**Hand-over after the visit: two-axis belt-driven linear gantry**

The customer sells motion equipment from a catalogue to small assembly shops and labs. They want a ready-built gantry that carries a pick-and-place tool over trays. Trays arrive from the side opposite the long axis, so nothing may stand on that side or under the field. Volume is 100 a year, built to order.

- **Usable travel:** at least 850 mm along the base and 550 mm across.
- **Payload:** 5 kg.
- **Rated speed:** 3.3 m/s along, 5 m/s across.
- **Repeatability:** 0.2 mm.
- **Guide life:** 5,000 km on the long axis.
- **Envelope:** 1,700 mm long, 1,500 mm across, 520 mm high, motors included.
- **Mass:** 55 kg at most, for two people to lift.
- **Tool:** bolts to a vertical face with six M6 screws, 36 mm apart along the travel, in two rows 25 mm apart. One 7 mm tool lead or hose must reach the root of the cross axis.
- **Motors:** their stock servo on both axes: 230 V, 1 kW, 3.2 N m rated, 9.6 N m peak, 3,000 rpm. It is 100 mm square and 146 mm long, with a 95 mm pilot, four M8 on a 115 mm circle, and a 19 mm shaft with a 6 mm key.
- **Bed:** a flat plate, bolted from below with M6. No cut-outs.
- **Faults:** coasting into an end at 1 m/s without power must do no damage.
- **Surroundings:** dry indoor hall, some carton dust, behind a guard. Wiring and earthing to EN 60204-1, ending in plugs at the base.
- **Cost:** €3,500 to make, motors included, drives and cabinet excluded.

They have saws, CNC lathes and mills, a press and an assembly bench. Regular suppliers do casting, moulding, sheet work, thermal cutting, extrusion, grinding, gear cutting, printing, heat treatment, plating and anodising, and the usual bearing and automation dealers deliver within days.

# The design

**An arm with nothing under its far end**

The open side settles the outline. A portal with a second leg would stand where the trays come in, so the cross axis must be a cantilever on the long axis's carriage. The long axis then moves the whole arm. I estimate 23 kg for carriage, saddle and arm, 2 kg for the tool carriage and 5 kg of payload: 30 kg.

The governing load is roll on the base guide. Payload and tool carriage alone give 7 kg × 9.81 × 0.88 m = 60 N m at full reach. With the arm's own weight I estimate 125 N m.

Two parallel base profiles would carry that easily. But a profile with its rail weighs about 9.3 kg a metre, so a second one adds 13 kg to a robot of 44 kg or more and breaks the 55 kg limit. I keep one 80 × 80 profile with one size 20 ball rail, and put two long blocks under the carriage, 124 mm apart. The roll loads each with about 5 kN against C = 29.6 kN: 100 km × (29.6/5)³ ≈ 20,700 km. A load factor of 1.5 leaves about 6,100 km.

One belt looped round both axes could leave both motors on the base. It would also be long and springy, and would need its own pulleys and frame. I choose two modules of the same construction, which share profile, pulleys, bearings, end blocks and motor housing. That serves the cost aim better than saving a motor's weight on the arm.

The arm lies on its side, so its carriage face is vertical, as the tool needs. Lying flat, it would need an angle bracket between carriage and tool. Its motor stands upright and brings the height to 459 mm.

The profiles are 1,350 and 930 mm long. The carriages, with 10 mm of overrun at each end, leave 1,060 and 730 mm between stops. Switches trip 50 mm before each stop, and the controller's limits lie 5 mm inside those, which leaves 950 and 620 mm.

**One motor, two different loads**

A 40-tooth pulley at 5 mm pitch moves the belt 200 mm a turn. Direct drive gives 3.2 N m / 0.0318 m = 100 N. On the arm that is 14 m/s² for 7 kg before friction, and 5 m/s needs only 1,500 rpm. On the base, with perhaps 60 N of friction, it leaves 40 N for 30 kg, which is too little.

A 3:1 planetary stage gives the base 292 N rated and 877 N peak, and 3,000 rpm becomes 3.3 m/s. A 5:1 stage would stop at 2 m/s. The stage also brings the load down to about 13 times the rotor's inertia. Peak output is 9.6 × 3 × 0.97 = 28 N m, equal to the gearbox's rated torque. At the pulley's key this is 2.8 kN on 2.5 × 14 mm, or 80 MPa; 6061-T6 yields at about 240 MPa.

The gearbox sits inside the same 104 mm housing that holds a jaw coupling on the arm. One turned part therefore serves both axes. If the arm ever needs a stage, it fits there too; a separate one, 66 mm long or more, would push the height past 520 mm.

The belts are 30 mm wide with steel cords. I tension the base's to 1,000 N and the arm's to 300 N. Each is about the peak pull or more, so neither run should go slack wherever the carriage stands. The base's tight run stays below 1,000 + 877 = 1,877 N, against about 2,000 N for this type of belt. That 6% rests on a rough figure, so the maker's limit must confirm it.

**Getting the load out through a slot**

The guide runs inside the profile, and the belt covers most of the 38 mm opening above it. The carriage plate is extruded with a keel 36.8 mm wide that reaches down through the opening. It bolts to a milled riser over the guide blocks. Set screws push the blocks against the riser's reference wall, so they are in line before they meet the rail.

Each belt end is held in a toothed clamp under a sliding tensioner in the carriage's end. The tension screws are reached there with both end blocks fitted. Tensioning at an end block would make that block slide and rule out dowels there.

The belt pulls the end blocks onto the profile; the buffers push them off. I estimate 5 kN from a pair of buffers, 45 mm above the underside, with the two M8 screws only 8.5 mm up. Tilting about the lower edge gives 5 × 45 / 8.5 / 2 = 13 kN a screw, before the belt's help. The screws therefore reach 18 mm into the profile, and the buffers sit no higher.

**A square arm on a flat bed**

The saddle is a 20 mm aluminium T. It is plasma-cut, then faced on both sides, because its faces set the arm's level. Eight M6 hold it to the carriage and six M5 hold the arm. Dowel pairs 220 and 150 mm apart keep the arm square. In each pair one dowel meets a round hole and the other a slot, which absorbs the scatter in their distance.

The motor is 100 mm square on a shaft 47.5 mm up, so it hangs 2.5 mm below the profile. Cutting the bed is ruled out. Five pads of 6.35 mm lift the base and leave 3.85 mm under the motor.

**Leads to a moving motor**

The arm's leads run in a cable chain beside the base. Its 55 mm radius is 7.6 times the 7.2 mm power cable. Dividers keep power from signals, with a free cell between them for the tool's lead. The chain's lower run lies in a folded trough, and the leads plug into sockets on an angle bracket. Each axis has two normally closed switches, and an earth wire of its own runs to the saddle.

**Making and building it**

Profiles, end blocks and carriages come from three extruded sections in 6063-T6. This puts slots, keel and ribs into the die and leaves sawing, boring and pocketing. Milling them from solid would cost far more cutting at 100 sets a year. Shafts are turned and ground C45. The pads, trough and cable hanger are laser-cut 5052. Motors, gearbox, guides, belts, bearings and chain are bought.

Rail and carriage go in before the end blocks, since the riser can only enter from the end. The end blocks are built aside with pulley and bearings, then the belt is threaded and the motor fitted. The finished arm drops onto the base carriage last, before the wiring. Grease enters through a nipple in each carriage's side.

**Check against the brief**

- **Travel:** met, 950 × 620 mm. The far side and the space under the field are open.
- **Payload, 5 kg:** the base guide carries it, 125 N m of roll against 2 × 380 N m; the arm's block is still to be worked out with the tool's overhang. Sag and twist of the arm at full reach set the limit and are to be tested.
- **Speed along, 3.3 m/s:** met; with the rotor counted as 2.3 kg more, (877 − 60) / 32.3 = 25 m/s² reaches it in 0.22 m.
- **Speed across, 5 m/s:** missed with 5 kg. Rotor, belt, pulleys and coupling count as about 1 kg more, so starting and stopping take 5² × 8 / 302 = 0.66 m before friction, and the travel is 0.62 m. I expect only lighter tools to reach it: at 4 kg the same sum gives 0.58 m. To be tested. A 30-tooth pulley would pull 402 N and, as rotor and coupling count for more on it, need 5² × 8.2 / 402 = 0.51 m, but the belt's two runs would leave it 16 mm too close together for the profile. The arm would then need a drive block of its own, with a guide roller, and a tighter belt. Block, roller and belt tension are still to be worked out, and the model doesn't have them. Do you need 5 m/s with the full 5 kg, or only with a light tool?
- **Repeatability:** to be tested.
- **Guide life:** about 6,100 km by estimate, but without hard starts, which swing the arm's mass sideways. At 25 m/s² its 125 / 9.81 = 12.7 kg m add 318 N m, or 2.6 kN a block, and the same sum gives 1,750 km. So 5,000 km isn't shown: gentler ramps or wider-set blocks must be worked out for the real duty, then tested.
- **Envelope:** met, about 1,540 × 1,350 × 459 mm. The length includes the cable chain at the far end of travel.
- **Mass:** met, 44 kg by the modules' catalogue masses and about 48 kg by the pieces as drawn.
- **Tool face, motors and bed:** met, with six M6 at 36 and 25 mm, seats for the 95 mm pilots, and ten M6 through a flat bed.
- **Tool lead:** met as far as the arm's root, in an 8.5 mm cell. A chain along the arm must come with the tool.
- **Coasting at 1 m/s:** I estimate the buffers are good for 1.1 m/s on the base and 2.4 m/s on the arm. To be tested. At 1 m/s, though, the base's 4.5 kN swings the arm with 4,500 / 32.3 × 12.7 = 1,770 N m. On the riser's two 6 mm dowels, 141 mm apart and 6 mm deep in the keel, that is 350 MPa, and 6063-T6 yields at about 200 MPa. This need is missed until bigger dowels or softer buffers are worked out. A runaway at top speed is beyond them, and the switches' 50 mm stops the base only from about 1.5 m/s, so the controller must slow down toward its limits. A runaway may also be the controller's own fault, and can then break the end it hits. The manual must therefore name the blow that the guard has to hold: ½ × 32.3 × 3.3² = 176 J along and, since the arm's motor can push past 5 m/s over the whole stroke, 302 N × 0.73 m = 220 J across.
- **EN 60204-1:** a wire and toothed slot nuts earth the base profile, a second wire earths the saddle, and a core in each power cable earths its motor. Whether the arm's profile and the anodised end blocks and carriages are earthed through their joints is to be tested. Anodising insulates, so in each of these joints one screw's thread and the seat under its head must be plugged in the anodising bath to stay bare; the model doesn't call for this yet. The tool carriage's earth wire must come with the tool, in its chain.
- **Dust:** gaps of 4 mm remain beside the belt, so the guides rely on their own wipers; whether these keep carton dust out is to be tested.
- **Cost:** not costed; suppliers' prices for 100 sets must settle the €3,500 before release. The shared module parts, the three extrusions and the single gearbox serve it.

design.py (build123d, millimetres) builds the pieces and their assembly, and ends with product, the parts list, where each made piece names the folder of its shop programs. Part 1 of 3:

FILE: design.py
"""Two-axis cantilever robot: two 80 x 80 toothed-belt modules at a right angle, each driven by a servo motor.

A module's own axes: x across it, y from its drive end to its idler end, z up from the profile's underside.
"""
import math

from build123d import *


# Layout
BASE_L, ARM_L = 1350, 930  # profile lengths
BASE_AT, ARM_AT = 650, 435  # carriage centres, from the profile's drive end
ARM_ROOT = 50  # the arm profile starts this far beside the base's centreline

# Mounting pads, which lift the base motor's flange clear of the bed; the bed's ten M6 bolts pass through them into slot nuts
PAD_W, PAD_L, PAD_T, PAD_R = 60, 50, 6.35, 3
PADS, PAD_PITCH, PAD_HOLE_Y = 5, 300, 11

# Body profile
PROFILE, PROFILE_R, DIE_R = 80, 1.5, 0.5
OPENING = 38  # the belt, and the cheeks of the carriage keel beside it
SIDE_SLOT_Z = (20, 60)
SIDE_SLOT = (6.4, 2.5, 12, 5)  # mouth, lip, cavity width, cavity depth
FOOT_SLOT_X, FOOT_SLOT = 15, (8.2, 3, 17, 6)  # for size 8 slot nuts
CHANNEL_W, CHANNEL_TOP, CHANNEL_R = 60, 75, 3
RAIL_SEAT, SHOULDER_W, SHOULDER_H = 30, 3, 2.5
STRIP_SLOT = (5.8, 3, 13.4, 5.6)
RETURN_W, RETURN_Z = 34, (12, 19.2)  # passage of the returning belt
VOID_X, VOID_Z, VOID_R = (20, 29.5), (15.5, 27), 2
CORE_X, CORE_Z, CORE_D, CORE_THREAD = 30, 8.5, 6.8, 24
PIN_X, PIN_Z = 35, 40  # dowels between profile and end block
DOWEL_D, DOWEL_L, DOWEL_HOLE, DOWEL_PLAY, DOWEL_TIGHT, HOLE_LEAD_IN = 6, 16, 9, 0.02, 0.02, 0.3  # ISO 2338
SLOT_PLAY, SLOT_RUN = 0.04, 1  # of each pair of dowels, one meets a reamed hole and the other a slot that points at it
KNOCK_OUT_D = 4.2  # through the wall under each of the arm's dowels

# Size 20 ball guide, narrow blocks
# The arm and 5 kg at full reach roll the base's two long blocks with 125 N m: 5 kN on each against C = 29.6 kN, a nominal life of 20,000 km.
RAIL_W, RAIL_H, RAIL_PITCH, RAIL_GAP, RAIL_HEAD_DEPTH = 20, 20.5, 60, 4, 8.5
RACE_Z, RACE_W, RACE_DEPTH = 14, 5, 1.8
GUIDE_W, GUIDE_H, GUIDE_CLEAR, GUIDE_ROWS, GUIDE_THREAD = 44, 30, 5, 32, 8
LONG_BLOCK, SHORT_BLOCK = (91, 66, 50, 39), (75, 50, 36, 31)  # length, steel body, hole pitch, grease port from the middle
STRIP_W, STRIP_T = 12.7, 5
PLUG_D, PLUG_H, PLUG_TIGHT = 9.5, 2.5, 0.08

# HTD 5M-30 belt and its 40-tooth pulleys
BELT_PITCH, BELT_W, BELT_BACK, CORD_DEPTH = 5, 30, 1.5, 0.57
TOOTH_H, TOOTH_R = 2.06, 1.49
TEETH, PULLEY_W = 40, 32
GROOVE_R, GROOVE_H, GROOVE_FLARE, TIP_R = 1.65, 2.2, 6, 0.5
PITCH_R = TEETH * BELT_PITCH / (2 * math.pi)
PULLEY_R = PITCH_R - CORD_DEPTH
FLANGE_D, FLANGE_T, FLANGE_BORE, FLARE_L, FLARE_ANGLE = 67, 1.5, 26.5, 2, 15  # flared to ISO 5294
FLANGE_SEAT_D, FLANGE_SEAT_L, FLANGE_SPIGOT_L, FLANGE_TIGHT = 44, 5, 4.5, 0.08  # each flange is pressed into a face of the pulley
FLARE_H = FLARE_L * math.tan(math.radians(FLARE_ANGLE))

# End blocks
BLOCK_L, BLOCK_H, BLOCK_BEVEL, AXIS_Z = 80, 100, 5, 47.5
RIB_PITCH, RIB_R, RIB_DEPTH = 8, 2.5, 1
TOP_RIBS, TOP_RIB_Y, END_RIBS, END_RIB_Z = 8, 10, 9, 24
POCKET_W, POCKET_H, POCKET_DEPTH, POCKET_R = 38, 82, 75, 10
BLOCK_HEAD_D, BLOCK_HEAD_DEPTH = 13.5, 8.2
BEARING_BORE, BEARING_D, BEARING_W, BEARING_IN = 20, 42, 12, 18.5  # 6004, sealed, with C3 clearance for the two pressed rings
SEAT_D, SLIDING_SEAT_D, JOURNAL_D = 41.98, 42.01, 20.01  # N7 at the lip, H7 at the retaining ring, and k6
LIP_D, SEAT_MOUTH_D, SEAT_MOUTH_L = 36, 42.6, 1
RING_GROOVE_D, RING_GROOVE_W, RING_T, RING_BORE, RING_GAP = 44.5, 1.85, 1.75, 36.3, 0.2  # DIN 472
COVER_D, COVER_BORE, COVER_T, COVER_TIGHT = 55, 35, 6, 0.08
CAP_T, CAP_SUNK = 6, 0.5
CAP_RIM, CAP_TIGHT = 1.1, 0.3
LEAD_IN = 0.5

# Ends of travel
# The switches trip 50 before the buffers touch: peak thrust stops x in that from 1.5 m/s and y from 1.9 m/s, 4 ms of delay included.
# A pair of buffers then takes 22 J in 9 mm, at 5 kN: x from 1.1 m/s and y from 2.4 m/s with no power. They lie low, to spare the end block's screws.
SWITCH_EARLY, OVERRUN = 50, 10  # to the buffers; and on from there until the carriage would meet the end block
BUFFER_X, BUFFER_Z, BUFFER_D, BUFFER_L, BUFFER_STUD = 20, 45, 16, 25, 6
STOP_W, STOP_Z, STOP_T, STOP_R, STOP_SCREW = 58, (35, 67), 3.04, 2, (23.5, 61)  # a plate across the pocket's mouth, which the buffers meet

# Shafts, with DIN 6885 keys and DIN 471 circlips
SHAFT_END_D, SHAFT_OUT = 19, 35
SHAFT_HALF, SLIP = 36.5, 0.03
CLIP_GROOVE_D, CLIP_GROOVE_W, CLIP_T, CLIP_D = 19, 1.3, 1.2, 24.2
KEY_W, KEY_L, KEY_DEPTH, KEYWAY_RISE, END_KEY_AT = 6, 20, 3.5, 2.8, 58
COLLAR_D, SPACER_TIGHT, SPACER_PLAY, SPACER_EDGE = 24, 0.06, 0.1, 0.3  # the pulley lies between the shaft's collar and a spacer
BEARING_OUT = BEARING_IN + BEARING_W
WEB_HALF = PULLEY_W / 2 - FLANGE_SEAT_L
SPACER_D, SPACER_L = FLANGE_BORE + SPACER_TIGHT, BEARING_IN - WEB_HALF
SHAFT_TIP = PROFILE / 2 + SHAFT_OUT

# Coupling housing
HOUSING_L, WAIST_D, WAIST_R = 104, 69, 2
FOOT_H, FOOT_L, FOOT_T, FOOT_R = 88, 76, 16, 4
FOOT_HOLES = (54, 64)
FOOT_THREAD = 12
HEAD_T, HEAD_R = 17, 3
SPIGOT_L, SPIGOT_PLAY, HOUSING_BORE, HOUSING_FLOOR = 5.5, 0.04, 60, 3
DRIVER_HOLE_D, KEY_HOLE_D = 10.3, 8

# Jaw coupling of the arm, size 24
HUB_D, HUB_L, HUB_AT, HUB_GAP, JAW_L, JAW_ANGLE, JAW_BORE, SPIDER_T, HUB_SCREW_AT = 55, 30, 45, 18, 16, 27, 28, 14, 18
SET_SCREW_L = 12

# Planetary gearbox of the base, size 60, inside the housing: it brings the load to 13 times the rotor's inertia
GEAR_RATIO, GEAR_EFFICIENCY = 3, 0.97
GEAR_L, GEAR_BORE, GEAR_WALL, GEAR_PLAY, GEAR_GAP = 66, 51, 5, 0.04, 0.1
GEAR_FLANGE_D, GEAR_FLANGE_T, GEAR_PCD = 92, 5, 81
GEAR_HUB_D, CARRIER_L, SUN_D, SUN_L = 48, 47, 24, 14

# Servo motor, flange IEC 60072 FF115
MOTOR_W, MOTOR_L, MOTOR_FLANGE, MOTOR_PCD = 100, 146, 13, 115
RELIEF, RELIEF_R = 17, 9
PILOT_D, PILOT_L, PILOT_PLAY, RECESS_L, MOTOR_SHAFT_L, MOTOR_KEY_AT = 95, 3, 0.03, 9, 50, -39
ROTOR_D, ROTOR_Z = 48, (22, 100)
MOTOR_SOCKETS = ((4, 64), (-14, 100))  # power and encoder: across, and along from the flange
SOCKET_D, SOCKET_L, SOCKET_BOSS = 12, 10, 2  # M12 x 1

# Carriages
LONG_L, SHORT_L, PLATE_W, PLATE_TOP, PLATE_UNDER = 270, 180, 102, 102.3, 80.8
PLATE_SIDE, PLATE_SOLE_W, PLATE_R = 15.5, 72, 1
PLATE_SLOT_X, PLATE_SLOT = 37, (8.2, 2.5, 13, 5)
ROWS, LONG_HOLES, SHORT_HOLES = 25, (48, 4), (36, 3)  # pitch and number in a row
INSERT_D, INSERT_PITCH, INSERT_L, INSERT_SUNK, INSERT_THREAD, INSERT_HOLE = 8, 1, 12, 0.5, 13.5, 15.5  # thin-walled M6 inserts
NIPPLE_Z, NIPPLE_THREAD = 90.5, 7
LONG_NIPPLE_Y, SHORT_NIPPLE_Y = -5.5, -9  # the grease way passes between the long riser's screws, and beside the short plate's middle insert
GALLERY_L, DOWNWAY_D, PORT_D, OILWAY_W, OILWAY_DEPTH = 38, 2.1, 3, 3.4, 1.5  # grease ways, closed by flange sealant between keel and riser
TUBE_D, TUBE_BORE, TUBE_L = 2, 1.5, 20  # lines the way down the keel's thin cheek
KEEL_W, TUNNEL_W, TUNNEL_Z = 36.8, 30.8, (76, 81)  # the belt's spare ends lie in the keel's tunnel
RISER_W, RISER_T, RISER_DROP, RISER_NOSE, RISER_POCKET_R = 56, 8, 23, 7, 4.2  # a tub that lies over the guide blocks
RISER_HEAD_D, RISER_HEAD_DEPTH, RISER_SCREW_X, RISER_PIN_X, RISER_PIN_L = 9.5, 5.2, 10, 8, 12
GUIDE_PLAY, RAIL_CLEAR, PUSH_Y, PUSH_Z, PUSH_L = 0.4, 1, 18, -5, 6  # two set screws push each block against the tub's reference wall
MAGNET_Y, MAGNET_W, MAGNET_T, GLUE_GAP = 35, 5, 3, 0.2
LONG_GUIDES, LONG_SCREWS, LONG_PIN_Y = (-62, 62), (-11, 0, 11), 70
SHORT_GUIDES, SHORT_SCREWS, SHORT_PIN_Y = (0,), (-44, 44), 32
RISER_Z = RAIL_SEAT + GUIDE_H
KEEL_Z = RISER_Z + RISER_T
RISER_SHORT = STOP_T + BUFFER_L - OVERRUN
MAGNET_L = SWITCH_EARLY + OVERRUN  # it holds the switch tripped to the very end
MAGNET_Z = SIDE_SLOT_Z[1] - RISER_Z
DOWNWAY_X = (KEEL_W + TUNNEL_W) / 4

# Belt tensioners in the carriage ends
LUG_W, LUG_SUNK, TENSION_Z, TENSION_HEAD_DEPTH = 22, 2.5, 88, 6.5
CLAMP_TEETH, CLAMP_W, CLAMP_T, CLAMP_JAW_W, CLAMP_GROOVE_R, SQUEEZE = 6, 42, 10, 30.2, 1.6, 0.1
CLAMP_SCREW_X, CLAMP_SCREW_Y, SOLE_W, SOLE_T, WING_TOP = 17, 10.5, 43, 4.5, 74.4  # four screws beside the belt draw the clamp up; only the belt stops it
TAB_L, TAB_PLAY, NOTCH_X = 14, 0.1, 13.8  # two tabs take the belt's pull off the screws
SLIDE_PLAY = 0.05  # the lug slides under the nest's roof and the tabs on the riser, so the belt cannot tilt the tensioner and bend its screw
NEST_L, NEST_PLAY, NEST_TOP, NEST_R, TENSION_HOLE = 41, 0.2, 95, 4.2, 21
CLAMP_L = CLAMP_TEETH * BELT_PITCH
BELT_LAND = AXIS_Z + PULLEY_R
BELT_TOP = BELT_LAND + BELT_BACK
CLAMP_TOP = BELT_LAND + SQUEEZE
LUG_H, TAB_H = NEST_TOP - SLIDE_PLAY - BELT_TOP, BELT_TOP - KEEL_Z - SLIDE_PLAY
NESTS = ((SOLE_W + 2 * NEST_PLAY, BELT_TOP + SOLE_T + NEST_PLAY), (LUG_W + 2 * NEST_PLAY, NEST_TOP))  # width and roof, for the sole and the lug

# Saddle
SADDLE_T, SADDLE_REACH, SADDLE_R, SADDLE_ROOT_R = 20, 235, 2, 10
NICHE_DEPTH, NICHE_L = 9, 26  # the tongue's front root is set back under the arm's end block, clear of the tool carriage's overrun
CORNER_SCREW_Y, CORNER_HEAD_DEPTH, INNER_HEAD_DEPTH = 120, 10.5, 6.5
ARM_SCREW_Y, ARM_HEAD_D, ARM_HEAD_DEPTH = (20, 75, 130), 9.5, 6.5  # along the arm profile
ARM_PIN_Y, SADDLE_PIN_X, SADDLE_PIN_Y, SADDLE_PIN_D = (22, 172), -21, 110, 8  # dowels keep the arm square
NUT_L, NUT_T, NUT_NECK = 18, 4.5, 2  # slot nuts

# Wiring, beside the base on the side of the arm
SHEET_T, BEND_R, SHEET_R = 1.52, 1.6, 3
TROUGH_Y, TROUGH_L, TROUGH_W, TROUGH_Z, TROUGH_TOP, TROUGH_RIM = 760, 625, 65, -3, 28, 10
TROUGH_SCREWS, FIXED_CLAMP_Y = (85, 325, 565), 15
CHAIN_R = 55  # 7.6 diameters of the power cable and 9 of the encoder cable, for continuous flexing
CHAIN_X, CHAIN_W, CHAIN_H, CHAIN_ROOM, CHAIN_PITCH, CHAIN_LINKS = -76, 43, 16, (38, 12), 20, 37
CHAIN_BAR, CHAIN_END_L, CHAIN_END_T, CHAIN_END_AT, CHAIN_SCREW_X = 8, 24, 2, 46, 12  # its end links lie this far beyond the cable clamps
DIVIDERS, DIVIDER_T = (9.25, -0.75), 1.5  # three cells: power; a free one for the tool's lead or hose; signals and earth
POWER_D, TOOL_D, ENCODER_D, THIN_D, EARTH_D, CABLE_SQUEEZE, LANE_PLAY = 7.2, 7, 6, 3, 3.6, 0.12, 0.6
POWER_IN, ENCODER_IN, THIN_IN, EARTH_IN = 14.5, -5, (-9.9, -13.2), -16.9  # across the chain
BRIDGE_W, BRIDGE_L, BRIDGE_H, SCREW_PAIR = 48, 22, 12, 12
LANES = ((17.5, POWER_D, 1), (8.2, TOOL_D, 1), (-7.2, ENCODER_D, 1), (-13.7, THIN_D, 2), (-19, EARTH_D, 1))  # across the cable clamp: middle, cable diameter, cables
HANGER_T, HANGER_BEND_R, HANGER_X, HANGER_SCREWS, MOVING_CLAMP_Y = 4.76, 7.5, -62, (-71, -91), 55
HANGER_EDGE, HANGER_WIDENS, ARM_EARTH_X, LEAD_CLIP_X, M4_THREAD = 10, (16, 26), -165, -195, 8
CLIP_RING, CLIP_RING_AT, CLIP_W, CLIP_TAB_T = (6.4, 8.4), 9, 10, 2
CLINCH_HOLE = 5.4
ANGLE_T, ANGLE_FOOT, ANGLE_Z, ANGLE_SCREWS = 6.35, 50.8, (3, 36), (25, 44)
PANEL_D, PANEL_HOLES, PANEL_EARTH = 16, ((19, 15), (41, 15)), (30, 29.5)  # M12 feed-throughs in M16 x 1.5: out from the profile, and up
SMALL_D, SMALL_HOLES, SMALL_STUB = 8, ((61, 27), (78, 27), (61, 11), (78, 11)), 8  # M8 x 1 feed-throughs
ARM_PANEL, BASE_PANEL = (650, 88.9, SMALL_HOLES), (75, 63.5, ())  # place along the base, long leg of the stock angle, switch sockets
SWITCH_FOOT_T, SWITCH_NOTCH, SWITCH_NUT_T = 2, 12, 2.8
SWITCH_L, SWITCH_TIP, SWITCH_SCREW_Y = 48, 3, 36  # from the sensing point
SLOT_COVER_L, SLOT_COVERS = 40, ((330, 505, 680, 815, 960, 1110), (340, 480, 620, 760))
PLUG_BODY_D, PLUG_AXIS, PLUG_TAIL, STRAIGHT_L, SMALL_PLUG_D, SMALL_PLUG_L = 15, 17, 28, 42, 10, 30
LUG_T, LUG_TAIL = 0.8, 15
SHELF_Z = TROUGH_Z + SHEET_T + 2 * CHAIN_R
SHELF_L = MOVING_CLAMP_Y + CHAIN_END_AT + CHAIN_END_L / 2

# Screws: tap drill, clearance hole, pitch, and head diameter and key
TAP_DRILL = {3: 2.5, 4: 3.3, 5: 4.2, 6: 5, 8: 6.8}
CLEAR = {3: 3.4, 4: 4.5, 5: 5.5, 6: 6.6, 8: 9}
PITCH = {3: 0.5, 4: 0.7, 5: 0.8, 6: 1, 8: 1.25}
CAP_HEAD = {4: (7, 3), 5: (8.5, 4), 6: (10, 5), 8: (13, 6)}
BUTTON_HEAD = {4: (7.6, 2.5), 5: (9.5, 3), 6: (10.5, 4)}
SUNK_HEAD = {3: (6.72, 2), 4: (8.96, 2.5), 5: (11.2, 3)}
SINK_D = {3: 6.9, 4: 9.2, 5: 11.4}
M6_SEAT_D, RUN_OUT = 11, 3

UP = (Align.CENTER, Align.CENTER, Align.MIN)
DOWN = (Align.CENTER, Align.CENTER, Align.MAX)
SIDES = (1, -1)


# Places that several pieces share

def grid(across, along):
    return [(sx * across / 2, sy * along / 2) for sx in SIDES for sy in SIDES]


def rail_holes(length):
    count = int(length // RAIL_PITCH) + 1
    return [length / 2 + (k - (count - 1) / 2) * RAIL_PITCH for k in range(count)]


def tool_holes(pitch, count):
    return [(s * ROWS / 2, (k - (count - 1) / 2) * pitch) for k in range(count) for s in SIDES]


def guide_holes(guides, block):
    return [(x, at + y) for at in guides for x, y in grid(GUIDE_ROWS, block[2])]


def grease_ports(guides, block):
    return [at - math.copysign(block[3], at) for at in guides]


def push_screws(guides):
    return [at + s * PUSH_Y for at in guides for s in SIDES]


def riser_screws(rows):
    return [(s * RISER_SCREW_X, y) for y in rows for s in SIDES]


def riser_pins(y):
    return [(s * RISER_PIN_X, -s * y) for s in SIDES]


RIB_LIFT = RIB_R - RIB_DEPTH
TOP_GROOVES = [(-TOP_RIB_Y - k * RIB_PITCH, BLOCK_H + RIB_LIFT) for k in range(TOP_RIBS)]
END_GROOVES = [(-BLOCK_L - RIB_LIFT, END_RIB_Z + k * RIB_PITCH) for k in range(END_RIBS)]
MOTOR_HOLES = grid(*[MOTOR_PCD * math.cos(math.radians(45))] * 2)
GEAR_HOLES = [hole for s in SIDES for hole in ((s * GEAR_PCD / 2, 0), (0, s * GEAR_PCD / 2))]
CLAMP_HOLES = grid(2 * CLAMP_SCREW_X, 2 * CLAMP_SCREW_Y)
STOP_HOLES = [(s * STOP_SCREW[0], STOP_SCREW[1]) for s in SIDES]
PAD_SCREWS, PAD_BOLTS = ([(s * FOOT_SLOT_X, y) for s in SIDES] for y in (-PAD_HOLE_Y, PAD_HOLE_Y))
CORNER_HOLES = grid(2 * PLATE_SLOT_X, 2 * CORNER_SCREW_Y)
INNER_HOLES = grid(ROWS, LONG_HOLES[0] * (LONG_HOLES[1] - 1))
ARM_BACK = BLOCK_H / 2  # the arm's end block is centred on the saddle
SADDLE_ROOTS = [(-PLATE_W / 2, ARM_BACK), (NICHE_DEPTH - PLATE_W / 2, ARM_BACK - PROFILE)]
NICHE_END = (-PLATE_W / 2, ARM_BACK - PROFILE - NICHE_L)
ARM_HOLES = [(-ARM_ROOT - y, ARM_BACK - z) for z in SIDE_SLOT_Z for y in ARM_SCREW_Y]
ARM_PINS = [(-ARM_ROOT - y, ARM_BACK - PROFILE / 2) for y in ARM_PIN_Y]
SADDLE_PINS = [(SADDLE_PIN_X, s * SADDLE_PIN_Y) for s in SIDES]
ARM_Z = PLATE_TOP + SADDLE_T + PROFILE / 2
HANGER_Z = ARM_Z - FOOT_SLOT_X
CHAIN_ENDS = (TROUGH_Y + FIXED_CLAMP_Y + CHAIN_END_AT, BASE_AT + ARM_BACK + MOVING_CLAMP_Y + CHAIN_END_AT)  # middles of the fixed and the moving end link
CHAIN_BEND = (CHAIN_LINKS * CHAIN_PITCH - math.pi * CHAIN_R + sum(CHAIN_ENDS) + CHAIN_END_L) / 2
CHAIN_Z = TROUGH_Z + SHEET_T + CHAIN_H / 2 + CHAIN_R


# Features

def face_at(origin, normal):
    """A place on a face: z is the outward normal."""
    return Location(Plane(origin, z_dir=normal))


def drilled(d, depth):
    """A blind hole from z = 0 down, with the 118 degree drill point."""
    with BuildPart() as hole:
        with BuildSketch(Plane.XZ):
            Polygon((0, 0), (0, -depth - d / 2 / math.tan(math.radians(59))), (d / 2, -depth), (d / 2, 0), align=None)
        revolve(axis=Axis.Z)
    return hole.part


def tapped(d, thread, depth=None, fine=None):
    """A blind tapped hole from z = 0 down; fine: the pitch, if it is not the coarse one."""
    with BuildPart() as hole:
        add(drilled(d - fine if fine else TAP_DRILL[d], depth or thread + RUN_OUT))
        Cylinder(d / 2, thread, align=DOWN)
    return hole.part


def reamed(d, depth, beyond=1):
    """A blind dowel hole from z = 0 down, with its lead-in; the drill goes beyond the reamer."""
    with BuildPart() as hole:
        add(drilled(round(d - 0.2, 1), depth + beyond))
        Cylinder(d / 2, depth, align=DOWN)
        Cone(d / 2, d / 2 + HOLE_LEAD_IN, HOLE_LEAD_IN, align=DOWN)
    return hole.part


def dowel_slot(d, depth=DOWEL_HOLE):
    """A slot along x from z = 0 down, with its lead-in, for a dowel of diameter d."""
    with BuildPart() as slot:
        with BuildSketch():
            SlotCenterToCenter(SLOT_RUN, d + SLOT_PLAY)
        extrude(amount=-depth)
        with BuildSketch():
            SlotCenterToCenter(SLOT_RUN, d + SLOT_PLAY + 2 * HOLE_LEAD_IN)
        with BuildSketch(Plane.XY.offset(-HOLE_LEAD_IN)):
            SlotCenterToCenter(SLOT_RUN, d + SLOT_PLAY)
        loft()
    return slot.part


def counterbored(d, through, seat_d, seat_depth):
    with BuildPart() as hole:
        Cylinder(CLEAR[d] / 2, through, align=DOWN)
        Cylinder(seat_d / 2, seat_depth, align=DOWN)
    return hole.part


def t_slot(mouth, lip, width, depth):
    """A T-slot that opens toward +y at y = 0."""
    with BuildSketch() as slot:
        Rectangle(mouth, lip, align=(Align.CENTER, Align.MAX))
        with Locations((0, -lip)):
            Rectangle(width, depth, align=(Align.CENTER, Align.MAX))
    return slot.sketch


def corners(sketch):
    """The vertices at which two straight edges meet."""
    lines = sketch.edges().filter_by(GeomType.LINE)
    return [v for v in sketch.vertices() if sum(v.is_same(w) for e in lines for w in e.vertices()) == 2]


def turned(*outline):
    """A solid of revolution about z, from (radius, z) points."""
    with BuildPart() as solid:
        with BuildSketch(Plane.XZ):
            with BuildLine():
                Polyline(*outline, close=True)
            make_face()
        revolve(axis=Axis.Z)
    return solid.part


# Body profiles and rail nut strips

def profile_section():
    with BuildSketch() as section:
        with Locations((0, PROFILE / 2)):
            RectangleRounded(PROFILE, PROFILE, PROFILE_R)
        with Locations((0, (RAIL_SEAT + CHANNEL_TOP) / 2)):
            RectangleRounded(CHANNEL_W, CHANNEL_TOP - RAIL_SEAT, CHANNEL_R, mode=Mode.SUBTRACT)
        with Locations((0, CHANNEL_TOP)):
            Rectangle(OPENING, PROFILE - CHANNEL_TOP, align=(Align.CENTER, Align.MIN), mode=Mode.SUBTRACT)
        with Locations((-RAIL_W / 2, RAIL_SEAT)):
            Rectangle(SHOULDER_W, SHOULDER_H, align=(Align.MAX, Align.MIN))
        with Locations((0, RAIL_SEAT)):
            add(t_slot(*STRIP_SLOT), mode=Mode.SUBTRACT)
        with Locations((0, sum(RETURN_Z) / 2)):
            RectangleRounded(RETURN_W, RETURN_Z[1] - RETURN_Z[0], VOID_R, mode=Mode.SUBTRACT)
        for s in SIDES:
            with Locations((s * sum(VOID_X) / 2, sum(VOID_Z) / 2)):
                RectangleRounded(VOID_X[1] - VOID_X[0], VOID_Z[1] - VOID_Z[0], VOID_R, mode=Mode.SUBTRACT)
            with Locations(*[(s * PROFILE / 2, z) for z in SIDE_SLOT_Z]):
                add(t_slot(*SIDE_SLOT), rotation=-90 * s, mode=Mode.SUBTRACT)
            with Locations((s * FOOT_SLOT_X, 0)):
                add(t_slot(*FOOT_SLOT), rotation=180, mode=Mode.SUBTRACT)
            with Locations((s * CORE_X, CORE_Z)):
                Circle(CORE_D / 2, mode=Mode.SUBTRACT)
        fillet(corners(section), DIE_R)
    return section.sketch


def body_profile(length, pins=()):
    """pins: the places of the saddle's dowels, in the side that lies on it."""
    with BuildPart() as profile:
        extrude(Plane.XZ * profile_section(), length, dir=(0, 1, 0))
        for y, out in ((0, -1), (length, 1)):
            with Locations(*[face_at((s * CORE_X, y, CORE_Z), (0, out, 0)) for s in SIDES]):
                Cylinder(8 / 2, CORE_THREAD, align=DOWN, mode=Mode.SUBTRACT)
            with Locations(*[face_at((s * PIN_X, y, PIN_Z), (0, out, 0)) for s in SIDES]):
                add(reamed(DOWEL_D - DOWEL_TIGHT, DOWEL_L / 2, 0), mode=Mode.SUBTRACT)
        for y in pins:
            with Locations(face_at((-PROFILE / 2, y, PROFILE / 2), (-1, 0, 0))):
                add(reamed(SADDLE_PIN_D - DOWEL_TIGHT, DOWEL_L / 2, 0), mode=Mode.SUBTRACT)
                Cylinder(KNOCK_OUT_D / 2, (PROFILE - CHANNEL_W) / 2, align=DOWN, mode=Mode.SUBTRACT)
    return profile.part


def make_base_profile():
    return body_profile(BASE_L)


def make_arm_profile():
    return body_profile(ARM_L, ARM_PIN_Y)


def nut_strip(length):
    with BuildPart() as strip:
        with Locations((0, length / 2)):
            Box(STRIP_W, length - 2 * RAIL_GAP, STRIP_T, align=DOWN)
        with Locations(*[(0, y) for y in rail_holes(length)]):
            Hole(5 / 2)
    return strip.part


def make_base_nut_strip():
    return nut_strip(BASE_L)


def make_arm_nut_strip():
    return nut_strip(ARM_L)


def make_mounting_pad():
    """Its face on the bed is z = 0."""
    with BuildPart() as pad:
        with BuildSketch():
            RectangleRounded(PAD_W, PAD_L, PAD_R)
            with Locations(*PAD_BOLTS):
                Circle(CLEAR[6] / 2, mode=Mode.SUBTRACT)
        extrude(amount=PAD_T)
        with Locations(*[face_at((x, y, 0), (0, 0, -1)) for x, y in PAD_SCREWS]):
            CounterSinkHole(CLEAR[5] / 2, SINK_D[5] / 2, counter_sink_angle=90)
    return pad.part


# End blocks: the face against the profile is y = 0

def block_section():
    """The ribbed extrusion, seen along the pulley shaft."""
    with BuildSketch() as section:
        Rectangle(BLOCK_L, BLOCK_H, align=(Align.MAX, Align.MIN))
        chamfer(section.vertices().group_by(Axis.Y)[-1].sort_by(Axis.X)[0], BLOCK_BEVEL)
        with Locations(*TOP_GROOVES, *END_GROOVES):
            Circle(RIB_R, mode=Mode.SUBTRACT)
    return section.sketch


def bearing_bore():
    """Along z from the block's middle: one bearing stops on the lip toward -z, and a retaining ring closes the other's seat."""
    side, floor, c = PROFILE / 2, PROFILE / 2 - COVER_T, LEAD_IN
    cover, lip, tight, free, mouth, groove = (d / 2 for d in (COVER_D, LIP_D, SEAT_D, SLIDING_SEAT_D, SEAT_MOUTH_D, RING_GROOVE_D))
    step, ring = -POCKET_W / 2 - SEAT_MOUTH_L, BEARING_OUT + RING_GAP
    return turned((0, -side), (cover + c, -side), (cover, c - side), (cover, -floor), (lip, -floor), (lip, -BEARING_OUT), (tight, -BEARING_OUT), (tight, step), (mouth, step),
                  (mouth, 0), (free, 0), (free, ring), (groove, ring), (groove, ring + RING_GROOVE_W), (free, ring + RING_GROOVE_W), (free, floor - c), (free + c, floor),
                  (cover, floor), (cover, side - c), (cover + c, side), (0, side))


def end_block(driven):
    with BuildPart() as block:
        extrude(Plane.YZ * block_section(), PROFILE / 2, both=True)
        with BuildSketch(Plane.XZ):
            with Locations((0, AXIS_Z)):
                RectangleRounded(POCKET_W, POCKET_H, POCKET_R)
        extrude(amount=POCKET_DEPTH, mode=Mode.SUBTRACT)
        with Locations(face_at((0, -BLOCK_L / 2, AXIS_Z), (1, 0, 0))):
            add(bearing_bore(), mode=Mode.SUBTRACT)
        for s in SIDES:
            with Locations(face_at((s * CORE_X, -BLOCK_L, CORE_Z), (0, -1, 0))):
                add(counterbored(8, BLOCK_L, BLOCK_HEAD_D, BLOCK_HEAD_DEPTH), mode=Mode.SUBTRACT)
        with Locations(face_at((PIN_X, 0, PIN_Z), (0, 1, 0))):
            add(reamed(DOWEL_D + DOWEL_PLAY, DOWEL_HOLE), mode=Mode.SUBTRACT)
        with Locations(Plane((-PIN_X, 0, PIN_Z), x_dir=(1, 0, 0), z_dir=(0, 1, 0))):
            add(dowel_slot(DOWEL_D), mode=Mode.SUBTRACT)
        with Locations(*[face_at((x, 0, z), (0, 1, 0)) for x, z in STOP_HOLES]):
            add(tapped(4, M4_THREAD + 1), mode=Mode.SUBTRACT)
        if driven:
            with Locations(*[face_at((PROFILE / 2, y - BLOCK_L / 2, AXIS_Z + z), (1, 0, 0)) for z, y in grid(*FOOT_HOLES)]):
                add(tapped(6, FOOT_THREAD), mode=Mode.SUBTRACT)
    return block.part


def make_drive_block():
    return end_block(driven=True)


def make_idler_block():
    return end_block(driven=False)


def make_bearing_cover():
    """Its outer face is z = 0."""
    r, bore, c = (COVER_D + COVER_TIGHT) / 2, COVER_BORE / 2, LEAD_IN
    return turned((bore + c, 0), (r, 0), (r, c - COVER_T), (r - c, -COVER_T), (bore, -COVER_T), (bore, -c))


def make_stop_plate():
    """Lies flat: its y is the height on the end block."""
    with BuildPart() as plate:
        with BuildSketch():
            with Locations((0, sum(STOP_Z) / 2)):
                RectangleRounded(STOP_W, STOP_Z[1] - STOP_Z[0], STOP_R)
            with Locations(*STOP_HOLES):
                Circle(CLEAR[4] / 2, mode=Mode.SUBTRACT)
        extrude(amount=STOP_T)
    return plate.part


# Pulleys and shafts: the axis is z, the pulley's middle z = 0, the keys face +y

def pulley_groove():
    """One HTD 5M groove on +x, open to the outside."""
    centre, flare, reach = PULLEY_R - GROOVE_H + GROOVE_R, math.radians(GROOVE_FLARE), 2
    foot = (centre - GROOVE_R * math.sin(flare), GROOVE_R * math.cos(flare))
    mouth = (foot[0] + reach * math.cos(flare), foot[1] + reach * math.sin(flare))
    with BuildSketch() as groove:
        with BuildLine():
            ThreePointArc(foot, (centre - GROOVE_R, 0), (foot[0], -foot[1]))
            Polyline(foot, mouth, (mouth[0], -mouth[1]), (foot[0], -foot[1]))
        make_face()
    return groove.sketch


def pulley_section():
    with BuildSketch() as section:
        Circle(PULLEY_R)
        with PolarLocations(0, TEETH):
            add(pulley_groove(), mode=Mode.SUBTRACT)
        fillet([v for v in section.vertices() if abs(math.hypot(v.X, v.Y) - PULLEY_R) < 0.001], TIP_R)
    return section.sketch


def make_pulley():
    with BuildPart() as pulley:
        extrude(pulley_section(), PULLEY_W / 2, both=True)
        Hole((JOURNAL_D + SLIP) / 2)
        with Locations(*[face_at((0, 0, s * PULLEY_W / 2), (0, 0, s)) for s in SIDES]):
            Cylinder(FLANGE_SEAT_D / 2, FLANGE_SEAT_L, align=DOWN, mode=Mode.SUBTRACT)
            Cone(FLANGE_SEAT_D / 2, FLANGE_SEAT_D / 2 + LEAD_IN, LEAD_IN, align=DOWN, mode=Mode.SUBTRACT)
        chamfer([e for e in pulley.edges().filter_by(GeomType.CIRCLE) if abs(e.radius - BEARING_BORE / 2) < SLIP], LEAD_IN)
        Box(KEY_W + SLIP, BEARING_BORE / 2 + KEYWAY_RISE, PULLEY_W, align=(Align.CENTER, Align.MIN, Align.CENTER), mode=Mode.SUBTRACT)
        with Locations(face_at((0, 0, 0), (0, 1, 0))):  # a set screw on the key takes out its play
            Cylinder(5 / 2, PULLEY_R, align=UP, mode=Mode.SUBTRACT)
    return pulley.part


def make_pulley_flange():
    """Its face on the pulley is z = 0; the key and the shaft's collar pass through its bore."""
    rim, spigot, bore, c = FLANGE_D / 2, (FLANGE_SEAT_D + FLANGE_TIGHT) / 2, FLANGE_BORE / 2, LEAD_IN
    return turned((bore, -FLANGE_SPIGOT_L), (spigot - c, -FLANGE_SPIGOT_L), (spigot, c - FLANGE_SPIGOT_L), (spigot, 0), (rim - FLARE_L, 0), (rim, FLARE_H),
                  (rim, FLANGE_T), (bore + c, FLANGE_T), (bore, FLANGE_T - c))


def make_spacer():
    with BuildPart() as spacer:
        Cylinder(SPACER_D / 2, SPACER_L, align=UP)
        Hole((BEARING_BORE + SPACER_PLAY) / 2)
        chamfer(spacer.edges().filter_by(GeomType.CIRCLE).group_by(Axis.Z)[-1], SPACER_EDGE)
    return spacer.part


def pulley_shaft(ends):
    """ends: the sides, 1 or -1, on which it runs out of the block."""
    with BuildPart() as shaft:
        Cylinder(JOURNAL_D / 2, 2 * SHAFT_HALF)
        chamfer(shaft.edges().filter_by(GeomType.CIRCLE), LEAD_IN)
        with Locations((0, 0, WEB_HALF)):
            Cylinder(COLLAR_D / 2, SPACER_L, align=UP)
        for s in ends:
            with Locations((0, 0, s * (SHAFT_HALF + SHAFT_TIP) / 2)):
                Cylinder(SHAFT_END_D / 2, SHAFT_TIP - SHAFT_HALF)
            chamfer(shaft.edges().filter_by(GeomType.CIRCLE).sort_by(Axis.Z, reverse=s > 0)[0], LEAD_IN)
        with BuildSketch(*[Plane.XY.offset(s * (BEARING_OUT + CLIP_GROOVE_W / 2)) for s in SIDES]):
            Circle(JOURNAL_D / 2)
            Circle(CLIP_GROOVE_D / 2, mode=Mode.SUBTRACT)
        extrude(amount=CLIP_GROOVE_W / 2, both=True, mode=Mode.SUBTRACT)
        for d, z in [(BEARING_BORE, 0)] + [(SHAFT_END_D, END_KEY_AT)] * bool(ends):
            with BuildSketch(Plane.XZ.offset(-d / 2)):
                with Locations((0, z)):
                    SlotOverall(KEY_L, KEY_W, rotation=90)
            extrude(amount=KEY_DEPTH, both=True, mode=Mode.SUBTRACT)
    return shaft.part


def make_through_shaft():
    return pulley_shaft(SIDES)


def make_drive_shaft():
    return pulley_shaft((1,))


def make_idler_shaft():
    return pulley_shaft(())


def make_coupling_housing():
    """The face on the end block is z = 0."""
    c = LEAD_IN
    with BuildPart() as housing:
        Cylinder(WAIST_D / 2, HOUSING_L, align=UP)
        with BuildSketch():
            RectangleRounded(FOOT_H, FOOT_L, FOOT_R)
        extrude(amount=FOOT_T)
        with BuildSketch(Plane.XY.offset(HOUSING_L)):
            RectangleRounded(MOTOR_W, MOTOR_W, HEAD_R)
        extrude(amount=-HEAD_T)
        fillet([e for e in housing.edges().filter_by(GeomType.CIRCLE) if abs(e.radius - WAIST_D / 2) < 0.001], WAIST_R)
        Cylinder((COVER_D - SPIGOT_PLAY) / 2, SPIGOT_L, align=DOWN)
        chamfer(housing.edges().sort_by(Axis.Z)[0], c)
        recess, floor = (PILOT_D + PILOT_PLAY) / 2, HOUSING_L - RECESS_L
        add(turned((0, -SPIGOT_L), (COVER_BORE / 2, -SPIGOT_L), (COVER_BORE / 2, HOUSING_FLOOR), (HOUSING_BORE / 2, HOUSING_FLOOR), (HOUSING_BORE / 2, floor),
                   (recess, floor), (recess, HOUSING_L - c), (recess + c, HOUSING_L), (0, HOUSING_L)), mode=Mode.SUBTRACT)
        with Locations(*grid(*FOOT_HOLES)):
            Cylinder(CLEAR[6] / 2, FOOT_T, align=UP, mode=Mode.SUBTRACT)
        with Locations((0, 0, HOUSING_L)):
            with Locations(*grid(*FOOT_HOLES)):
                Cylinder(DRIVER_HOLE_D / 2, HEAD_T, align=DOWN, mode=Mode.SUBTRACT)
            with Locations(*MOTOR_HOLES):
                Cylinder(8 / 2, HEAD_T, align=DOWN, mode=Mode.SUBTRACT)
            with Locations(*GEAR_HOLES):
                Cylinder(4 / 2, HEAD_T, align=DOWN, mode=Mode.SUBTRACT)
        with Locations(face_at((0, 0, HUB_AT + HUB_SCREW_AT - PROFILE / 2), (0, 1, 0))):
            Cylinder(KEY_HOLE_D / 2, WAIST_D / 2, align=UP, mode=Mode.SUBTRACT)
    return housing.part


# Carriages: the middle is y = 0

def plate_section():
    """The plate with its two T-slots, and under it the keel that reaches down through the profile's opening."""
    side, sole, low = PLATE_W / 2, PLATE_SOLE_W / 2, PLATE_TOP - PLATE_SIDE
    with BuildSketch() as section:
        Polygon((-sole, PLATE_UNDER), (sole, PLATE_UNDER), (side, low), (side, PLATE_TOP), (-side, PLATE_TOP), (-side, low), align=None)
        fillet(section.vertices().filter_by_position(Axis.Y, PLATE_UNDER, low), PLATE_R)
        with Locations((0, KEEL_Z)):
            Rectangle(KEEL_W, PLATE_UNDER - KEEL_Z, align=(Align.CENTER, Align.MIN))
        with Locations((0, sum(TUNNEL_Z) / 2)):
            Rectangle(TUNNEL_W, TUNNEL_Z[1] - TUNNEL_Z[0], mode=Mode.SUBTRACT)
        with Locations(*[(s * PLATE_SLOT_X, PLATE_TOP) for s in SIDES]):
            add(t_slot(*PLATE_SLOT), mode=Mode.SUBTRACT)
        fillet([v for v in corners(section) if KEEL_Z + 0.1 < v.Y < PLATE_TOP - 0.1], DIE_R)
    return section.sketch


def carriage_plate(length, holes, screws, pin_y, nipple_y, saddle_pins=()):
    with BuildPart() as plate:
        extrude(Plane.XZ * plate_section(), length / 2, both=True)
        with Locations(*[(x, y, PLATE_TOP) for x, y in tool_holes(*holes)]):
            add(tapped(INSERT_D, INSERT_THREAD, INSERT_HOLE, INSERT_PITCH), mode=Mode.SUBTRACT)
        if saddle_pins:
            with Locations((*saddle_pins[0], PLATE_TOP)):
                add(reamed(SADDLE_PIN_D + DOWEL_PLAY, DOWEL_HOLE), mode=Mode.SUBTRACT)
            with Locations(Plane((*saddle_pins[1], PLATE_TOP), x_dir=(0, 1, 0), z_dir=(0, 0, 1))):
                add(dowel_slot(SADDLE_PIN_D), mode=Mode.SUBTRACT)
        with Locations(*[(0, s * length / 2, PLATE_UNDER) for s in SIDES]):
            Box(OPENING, 2 * NEST_L, PLATE_UNDER - KEEL_Z, align=DOWN, mode=Mode.SUBTRACT)
        for width, roof in NESTS:
            with BuildSketch(Plane.XY.offset(PLATE_UNDER)):
                with Locations(*[(0, s * length / 2) for s in SIDES]):
                    RectangleRounded(width, 2 * NEST_L, NEST_R)
            extrude(amount=roof - PLATE_UNDER, mode=Mode.SUBTRACT)
        with Locations(*[face_at((0, s * (length / 2 - NEST_L), TENSION_Z), (0, s, 0)) for s in SIDES]):
            add(tapped(INSERT_D, INSERT_THREAD, TENSION_HOLE, INSERT_PITCH), mode=Mode.SUBTRACT)
        with Locations(*[(x, y, KEEL_Z) for x, y in riser_screws(screws)]):
            Cylinder(5 / 2, TUNNEL_Z[0] - KEEL_Z, align=UP, mode=Mode.SUBTRACT)
        hole_at, slot_at = (Vector(x, y, KEEL_Z) for x, y in riser_pins(pin_y))
        with Locations(hole_at):
            Cylinder((DOWEL_D + DOWEL_PLAY) / 2, TUNNEL_Z[0] - KEEL_Z, align=UP, mode=Mode.SUBTRACT)
            Cone(DOWEL_D / 2 + HOLE_LEAD_IN, DOWEL_D / 2, HOLE_LEAD_IN, align=UP, mode=Mode.SUBTRACT)
        with Locations(Plane(slot_at, x_dir=hole_at - slot_at, z_dir=(0, 0, -1))):
            add(dowel_slot(DOWEL_D, TUNNEL_Z[0] - KEEL_Z), mode=Mode.SUBTRACT)
        with Locations(face_at((PLATE_W / 2, nipple_y, NIPPLE_Z), (1, 0, 0))):
            add(tapped(6, NIPPLE_THREAD, GALLERY_L), mode=Mode.SUBTRACT)
        with Locations((DOWNWAY_X, nipple_y, KEEL_Z)):
            Cylinder(DOWNWAY_D / 2, NIPPLE_Z - KEEL_Z, align=UP, mode=Mode.SUBTRACT)
    return plate.part


def make_long_carriage():
    return carriage_plate(LONG_L, LONG_HOLES, LONG_SCREWS, LONG_PIN_Y, LONG_NIPPLE_Y, SADDLE_PINS)


def make_short_carriage():
    return carriage_plate(SHORT_L, SHORT_HOLES, SHORT_SCREWS, SHORT_PIN_Y, SHORT_NIPPLE_Y)


def oilways(guides, block, nipple_y):
    """Grooves in the riser's top, from under the keel's grease hole to the guide blocks' ports."""
    stops = grease_ports(guides, block) + [nipple_y]
    return [((DOWNWAY_X - 1, nipple_y), (0, nipple_y)), ((0, min(stops)), (0, max(stops)))]


def riser(length, guides, block, screws, pin_y, nipple_y):
    """Joins the guide blocks to the carriage's keel. Their seat is z = 0, their reference wall lies toward -x, and its noses carry the buffers."""
    half, wall = length / 2 - RISER_SHORT, (RISER_W - GUIDE_W) / 2
    with BuildPart() as part:
        with Locations((0, 0, RISER_T)):
            Box(RISER_W, 2 * half, RISER_T + RISER_DROP, align=DOWN)
        with BuildSketch():
            with Locations((GUIDE_PLAY / 2, 0)):
                RectangleRounded(GUIDE_W + GUIDE_PLAY, 2 * (half - RISER_NOSE), RISER_POCKET_R)
        extrude(amount=-RISER_DROP, mode=Mode.SUBTRACT)
        with Locations((0, 0, RAIL_H + RAIL_CLEAR - GUIDE_H)):
            Box(RAIL_W + 2 * RAIL_CLEAR, 2 * half, RISER_DROP, align=DOWN, mode=Mode.SUBTRACT)
        with Locations((0, 0, RISER_T)):
            with Locations(*guide_holes(guides, block)):
                CounterBoreHole(CLEAR[5] / 2, RISER_HEAD_D / 2, RISER_HEAD_DEPTH)
            with Locations(*riser_pins(pin_y)):
                CounterSinkHole((DOWEL_D - DOWEL_TIGHT) / 2, DOWEL_D / 2 + HOLE_LEAD_IN, counter_sink_angle=90)
            with Locations(*[(0, y) for y in grease_ports(guides, block)]):
                Hole(PORT_D / 2)
        with Locations(*[face_at((x, y, 0), (0, 0, -1)) for x, y in riser_screws(screws)]):
            CounterBoreHole(CLEAR[5] / 2, RISER_HEAD_D / 2, RISER_HEAD_DEPTH)
        with BuildSketch(Plane.XY.offset(RISER_T)):
            for a, b in oilways(guides, block, nipple_y):
                SlotCenterPoint((Vector(a) + Vector(b)) / 2, b, OILWAY_W)
        extrude(amount=-OILWAY_DEPTH, mode=Mode.SUBTRACT)
        with Locations(*[face_at((RISER_W / 2, y, PUSH_Z), (1, 0, 0)) for y in push_screws(guides)]):
            Cylinder(4 / 2, wall, align=DOWN, mode=Mode.SUBTRACT)
        with Locations(*[face_at((x, y, BUFFER_Z - RISER_Z), (0, y, 0)) for x, y in grid(2 * BUFFER_X, 2 * half)]):
            add(tapped(5, BUFFER_STUD + RUN_OUT), mode=Mode.SUBTRACT)
        with BuildSketch(Plane.YZ.offset(-RISER_W / 2)):
            with Locations((MAGNET_Y, MAGNET_Z)):
                SlotCenterToCenter(MAGNET_L, MAGNET_W + GLUE_GAP)
        extrude(amount=MAGNET_T, mode=Mode.SUBTRACT)
    return part.part


def make_long_riser():
    return riser(LONG_L, LONG_GUIDES, LONG_BLOCK, LONG_SCREWS, LONG_PIN_Y, LONG_NIPPLE_Y)


def make_short_riser():
    return riser(SHORT_L, SHORT_GUIDES, SHORT_BLOCK, SHORT_SCREWS, SHORT_PIN_Y, SHORT_NIPPLE_Y)


def make_tensioner():
    """Its sole lies on the belt's back at z = 0, a tab on each side; the tension screw's head is toward -y."""
    with BuildPart() as slider:
        Box(KEEL_W, CLAMP_L, SOLE_T, align=UP)
        Box(LUG_W, CLAMP_L, LUG_H, align=UP)
        with GridLocations((KEEL_W + TUNNEL_W) / 2, 0, 2, 1):
            Box((KEEL_W - TUNNEL_W) / 2, TAB_L, TAB_H, align=DOWN)
        chamfer(slider.edges().filter_by(Axis.X).group_by(Axis.Z)[0].group_by(Axis.Y)[-1], LEAD_IN)
        with Locations((0, 0, SOLE_T)):
            Box(SOLE_W, CLAMP_L, BELT_TOP + SOLE_T - PLATE_UNDER, align=DOWN)
            with Locations(*CLAMP_HOLES):
                CounterSinkHole(CLEAR[3] / 2, SINK_D[3] / 2, SOLE_T, 90)
        with Locations(face_at((0, -CLAMP_L / 2, TENSION_Z - BELT_TOP), (0, -1, 0))):
            CounterBoreHole(CLEAR[6] / 2, M6_SEAT_D / 2, TENSION_HEAD_DEPTH)
    return slider.part


def make_belt_clamp():
    """Its lands are z = 0; the grooves take six teeth of the HTD 5M belt, and its wings run under the profile's lips."""
    with BuildPart() as clamp:
        Box(CLAMP_JAW_W, CLAMP_L, CLAMP_T, align=DOWN)
        with Locations((0, 0, -CLAMP_T)):
            Box(CLAMP_W, CLAMP_L, WING_TOP - CLAMP_TOP + CLAMP_T, align=UP)
        with BuildSketch(Plane.YZ):
            with GridLocations(BELT_PITCH, 0, CLAMP_TEETH, 1):
                SlotOverall(2 * GROOVE_H, 2 * CLAMP_GROOVE_R, rotation=90)
        extrude(amount=CLAMP_JAW_W / 2, both=True, mode=Mode.SUBTRACT)
        with BuildSketch():
            with GridLocations(CLAMP_W, 0, 2, 1):
                RectangleRounded(CLAMP_W - 2 * NOTCH_X, TAB_L + TAB_PLAY, CLAMP_GROOVE_R)
            with Locations(*CLAMP_HOLES):
                Circle(3 / 2)
        extrude(amount=-CLAMP_T, mode=Mode.SUBTRACT)
    return clamp.part


def saddle_outline():
    with BuildSketch() as outline:
        Rectangle(PLATE_W, LONG_L)
        with Locations((0, ARM_BACK)):
            Rectangle(SADDLE_REACH, PROFILE, align=(Align.MAX, Align.MAX))
        Polygon((-PLATE_W / 2, ARM_BACK - PROFILE), NICHE_END, SADDLE_ROOTS[1], align=None, mode=Mode.SUBTRACT)
        fillet([outline.vertices().sort_by_distance(root)[0] for root in SADDLE_ROOTS], SADDLE_ROOT_R)
        fillet(corners(outline), SADDLE_R)
    return outline.sketch

def make_saddle():
    """Its underside is z = 0, over the middle of the long carriage."""
    with BuildPart() as saddle:
        extrude(saddle_outline(), SADDLE_T, dir=(0, 0, 1))
        with Locations((0, 0, SADDLE_T)):
            with Locations(*CORNER_HOLES):
                CounterBoreHole(CLEAR[6] / 2, M6_SEAT_D / 2, CORNER_HEAD_DEPTH)
            with Locations(*INNER_HOLES):
                CounterBoreHole(CLEAR[6] / 2, M6_SEAT_D / 2, INNER_HEAD_DEPTH)
            with Locations(ARM_PINS[0]):
                add(reamed(SADDLE_PIN_D + DOWEL_PLAY, DOWEL_HOLE), mode=Mode.SUBTRACT)
            with Locations(ARM_PINS[1]):
                add(dowel_slot(SADDLE_PIN_D), mode=Mode.SUBTRACT)
        with Locations(*[face_at((x, y, 0), (0, 0, -1)) for x, y in ARM_HOLES]):
            CounterBoreHole(CLEAR[5] / 2, ARM_HEAD_D / 2, ARM_HEAD_DEPTH)
        with Locations(*[face_at((x, y, 0), (0, 0, -1)) for x, y in SADDLE_PINS]):
            add(reamed(SADDLE_PIN_D - DOWEL_TIGHT, DOWEL_L / 2), mode=Mode.SUBTRACT)
        with Locations(*[face_at((x, ARM_BACK, SADDLE_T / 2), (0, 1, 0)) for x in (ARM_EARTH_X, LEAD_CLIP_X)]):
            add(tapped(4, M4_THREAD), mode=Mode.SUBTRACT)
    return saddle.part


# Wiring hardware, in the base module's x and z

def bridge_screws(y):
    return [(CHAIN_X, y + s * SCREW_PAIR / 2) for s in SIDES]


def chain_screws(y):
    """Those of the end link beyond the cable clamp at y."""
    return [(CHAIN_X + s * CHAIN_SCREW_X, y + CHAIN_END_AT) for s in SIDES]


def make_cable_trough():
    wall, rim = -PROFILE / 2, -PROFILE / 2 - TROUGH_W
    with BuildPart() as trough:
        with BuildSketch(Plane.XZ):
            with BuildLine():
                FilletPolyline((wall, TROUGH_TOP), (wall, TROUGH_Z), (rim, TROUGH_Z), (rim, TROUGH_RIM), radius=BEND_R + SHEET_T)
                FilletPolyline((wall - SHEET_T, TROUGH_TOP), (wall - SHEET_T, TROUGH_Z + SHEET_T), (rim + SHEET_T, TROUGH_Z + SHEET_T), (rim + SHEET_T, TROUGH_RIM), radius=BEND_R)
                Line((wall, TROUGH_TOP), (wall - SHEET_T, TROUGH_TOP))
                Line((rim, TROUGH_RIM), (rim + SHEET_T, TROUGH_RIM))
            make_face()
        extrude(amount=TROUGH_L, dir=(0, 1, 0))
        fillet([e for e in trough.edges().filter_by(Axis.X) if round(e.center().Z, 3) in (TROUGH_RIM, TROUGH_TOP)], SHEET_R)
        with Locations(*[face_at((wall, y, SIDE_SLOT_Z[0]), (1, 0, 0)) for y in TROUGH_SCREWS]):
            Hole(CLEAR[5] / 2, SHEET_T)
        with Locations(*[(x, y, TROUGH_Z) for x, y in bridge_screws(FIXED_CLAMP_Y) + chain_screws(FIXED_CLAMP_Y)]):
            Hole(CLINCH_HOLE / 2)
    return trough.part


def shelf_widening():
    """The edge of the hanger's shelf, where it widens beyond the saddle's root."""
    return [(HANGER_X, HANGER_WIDENS[0]), (CHAIN_X + BRIDGE_W / 2, HANGER_WIDENS[1]), (CHAIN_X + BRIDGE_W / 2, SHELF_L)]


def make_cable_hanger():
    """Hangs from a slot in the arm's back, which is y = 0, and carries the cable chain's moving end on its shelf."""
    under, top, left, outer = SHELF_Z - HANGER_T, HANGER_Z + HANGER_EDGE, CHAIN_X - BRIDGE_W / 2, HANGER_BEND_R + HANGER_T
    with BuildPart() as hanger:
        with BuildSketch(Plane.YZ.offset(left)):
            with BuildLine():
                FilletPolyline((0, top), (0, under), (SHELF_L, under), radius=outer)
                FilletPolyline((HANGER_T, top), (HANGER_T, SHELF_Z), (SHELF_L, SHELF_Z), radius=HANGER_BEND_R)
                Line((0, top), (HANGER_T, top))
                Line((SHELF_L, under), (SHELF_L, SHELF_Z))
            make_face()
        extrude(amount=HANGER_X - left, dir=(1, 0, 0))
        with BuildSketch(Plane.XY.offset(under)):
            Polygon(*shelf_widening(), (HANGER_X, SHELF_L), align=None)
        extrude(amount=HANGER_T)
        fillet(hanger.edges().filter_by(Axis.Z).group_by(Axis.Y)[-1] + hanger.edges().filter_by(Axis.Y).group_by(Axis.Z)[-1], SHEET_R)
        with Locations(*[face_at((x, 0, HANGER_Z), (0, -1, 0)) for x in HANGER_SCREWS]):
            Hole(CLEAR[6] / 2, HANGER_T)
        with Locations(*[(x, y, SHELF_Z) for x, y in bridge_screws(MOVING_CLAMP_Y) + chain_screws(MOVING_CLAMP_Y)]):
            Hole(4 / 2, HANGER_T)
    return hanger.part


def make_cable_clamp():
    """A bridge that presses the cables onto the sheet at z = 0."""
    with BuildPart() as bridge:
        Box(BRIDGE_W, BRIDGE_L, BRIDGE_H, align=UP)
        for x, d, count in LANES:
            with Locations((x, 0)):
                Box(d * count + LANE_PLAY, BRIDGE_L, d * (1 - CABLE_SQUEEZE), align=UP, mode=Mode.SUBTRACT)
        with Locations(*[(0, s * SCREW_PAIR / 2) for s in SIDES]):
            Hole(CLEAR[4] / 2)
    return bridge.part


def socket_bracket(leg, small):
    """A piece of angle: its foot lies on the profile at x = 0, the sockets face -y."""
    with BuildPart() as bracket:
        with BuildSketch(Plane.XY.offset(ANGLE_Z[0])):
            Rectangle(leg, ANGLE_T, align=(Align.MAX, Align.MIN))
            Rectangle(ANGLE_T, ANGLE_FOOT, align=(Align.MAX, Align.MIN))
        extrude(amount=ANGLE_Z[1] - ANGLE_Z[0])
        with Locations(*[face_at((0, y, SIDE_SLOT_Z[0]), (1, 0, 0)) for y in ANGLE_SCREWS]):
            Hole(CLEAR[5] / 2, ANGLE_T)
        for d, holes in ((PANEL_D, PANEL_HOLES), (SMALL_D, small), (4, [PANEL_EARTH])):
            for x, z in holes:
                with Locations(face_at((-x, 0, z), (0, -1, 0))):
                    Hole(d / 2, ANGLE_T)
    return bracket.part


def make_arm_socket_bracket():
    return socket_bracket(*ARM_PANEL[1:])


def make_base_socket_bracket():
    return socket_bracket(*BASE_PANEL[1:])


# Bought parts

def rail_section(play=0.0):
    with BuildSketch() as section:
        Rectangle(RAIL_W + 2 * play, RAIL_H + play, align=(Align.CENTER, Align.MIN))
        chamfer(section.vertices(), 0.7)
        for s in SIDES:
            with Locations((s * (RAIL_W / 2 + play), RACE_Z)):
                Trapezoid(RACE_W - play, RACE_DEPTH, 50, rotation=90 * s, align=(Align.CENTER, Align.MIN), mode=Mode.SUBTRACT)
    return section.sketch


def guide_rail(length):
    with BuildPart() as rail:
        extrude(Plane.XZ.offset(-RAIL_GAP) * rail_section(), length - 2 * RAIL_GAP, dir=(0, 1, 0))
        with Locations(*[(0, y, RAIL_H) for y in rail_holes(length)]):
            CounterBoreHole(6 / 2, PLUG_D / 2, RAIL_HEAD_DEPTH, RAIL_H)
    return rail.part


def make_base_rail():
    return guide_rail(BASE_L)


def make_arm_rail():
    return guide_rail(ARM_L)


def guide_block(size):
    """z = 0 is the rail's seat; the grease port is toward -y."""
    length, body, _, port = size
    with BuildPart() as block:
        with Locations((0, 0, GUIDE_CLEAR)):
            Box(GUIDE_W, body, GUIDE_H - GUIDE_CLEAR, align=UP)
            Box(GUIDE_W - 2, length, GUIDE_H - GUIDE_CLEAR - 0.5, align=UP)
        with Locations((0, -port, GUIDE_H)):
            Cylinder(PORT_D, 0.5, align=DOWN)
            Hole(PORT_D / 2, 4)
        extrude(Plane.XZ * rail_section(0.03), length / 2, both=True, mode=Mode.SUBTRACT)
        with Locations(*[(x, y, GUIDE_H) for x, y in guide_holes((0,), size)]):
            Hole(5 / 2, GUIDE_THREAD + 1)
    return block.part


def make_guide_block():
    return guide_block(LONG_BLOCK)


def make_short_guide_block():
    return guide_block(SHORT_BLOCK)


def make_rail_plug():
    with BuildPart() as plug:
        Cylinder((PLUG_D + PLUG_TIGHT) / 2, PLUG_H, align=DOWN)
        chamfer(plug.edges().sort_by(Axis.Z)[0], 0.3)
    return plug.part


def timing_belt(length):
    span, tooth = length + BLOCK_L, PULLEY_R - TOOTH_H + TOOTH_R
    with BuildPart() as belt:
        with BuildSketch(Plane.YZ):
            with Locations((length / 2, AXIS_Z)):
                SlotCenterToCenter(span, 2 * (PULLEY_R + BELT_BACK))
                SlotCenterToCenter(span, 2 * PULLEY_R, mode=Mode.SUBTRACT)
                with GridLocations(BELT_PITCH, 2 * tooth, span // BELT_PITCH - 1, 2):
                    Circle(TOOTH_R)
            for y, start in ((-BLOCK_L / 2, 90), (length + BLOCK_L / 2, -90)):
                with Locations((y, AXIS_Z)):
                    with PolarLocations(tooth, TEETH // 2 + 1, start, 180, endpoint=True):
                        Circle(TOOTH_R)
        extrude(amount=BELT_W / 2, both=True)
    return belt.part


def make_base_belt():
    return timing_belt(BASE_L)


def make_arm_belt():
    return timing_belt(ARM_L)


def ring(bore, d, width, edge=0.0):
    with BuildPart() as part:
        Cylinder(d / 2, width, align=UP)
        if edge:
            chamfer(part.edges().filter_by(GeomType.CIRCLE), edge)
        Hole(bore / 2)
    return part.part


def make_inner_ring():
    return ring(BEARING_BORE, 27, BEARING_W)


def make_outer_ring():
    return ring(27.5, BEARING_D, BEARING_W, 0.3)
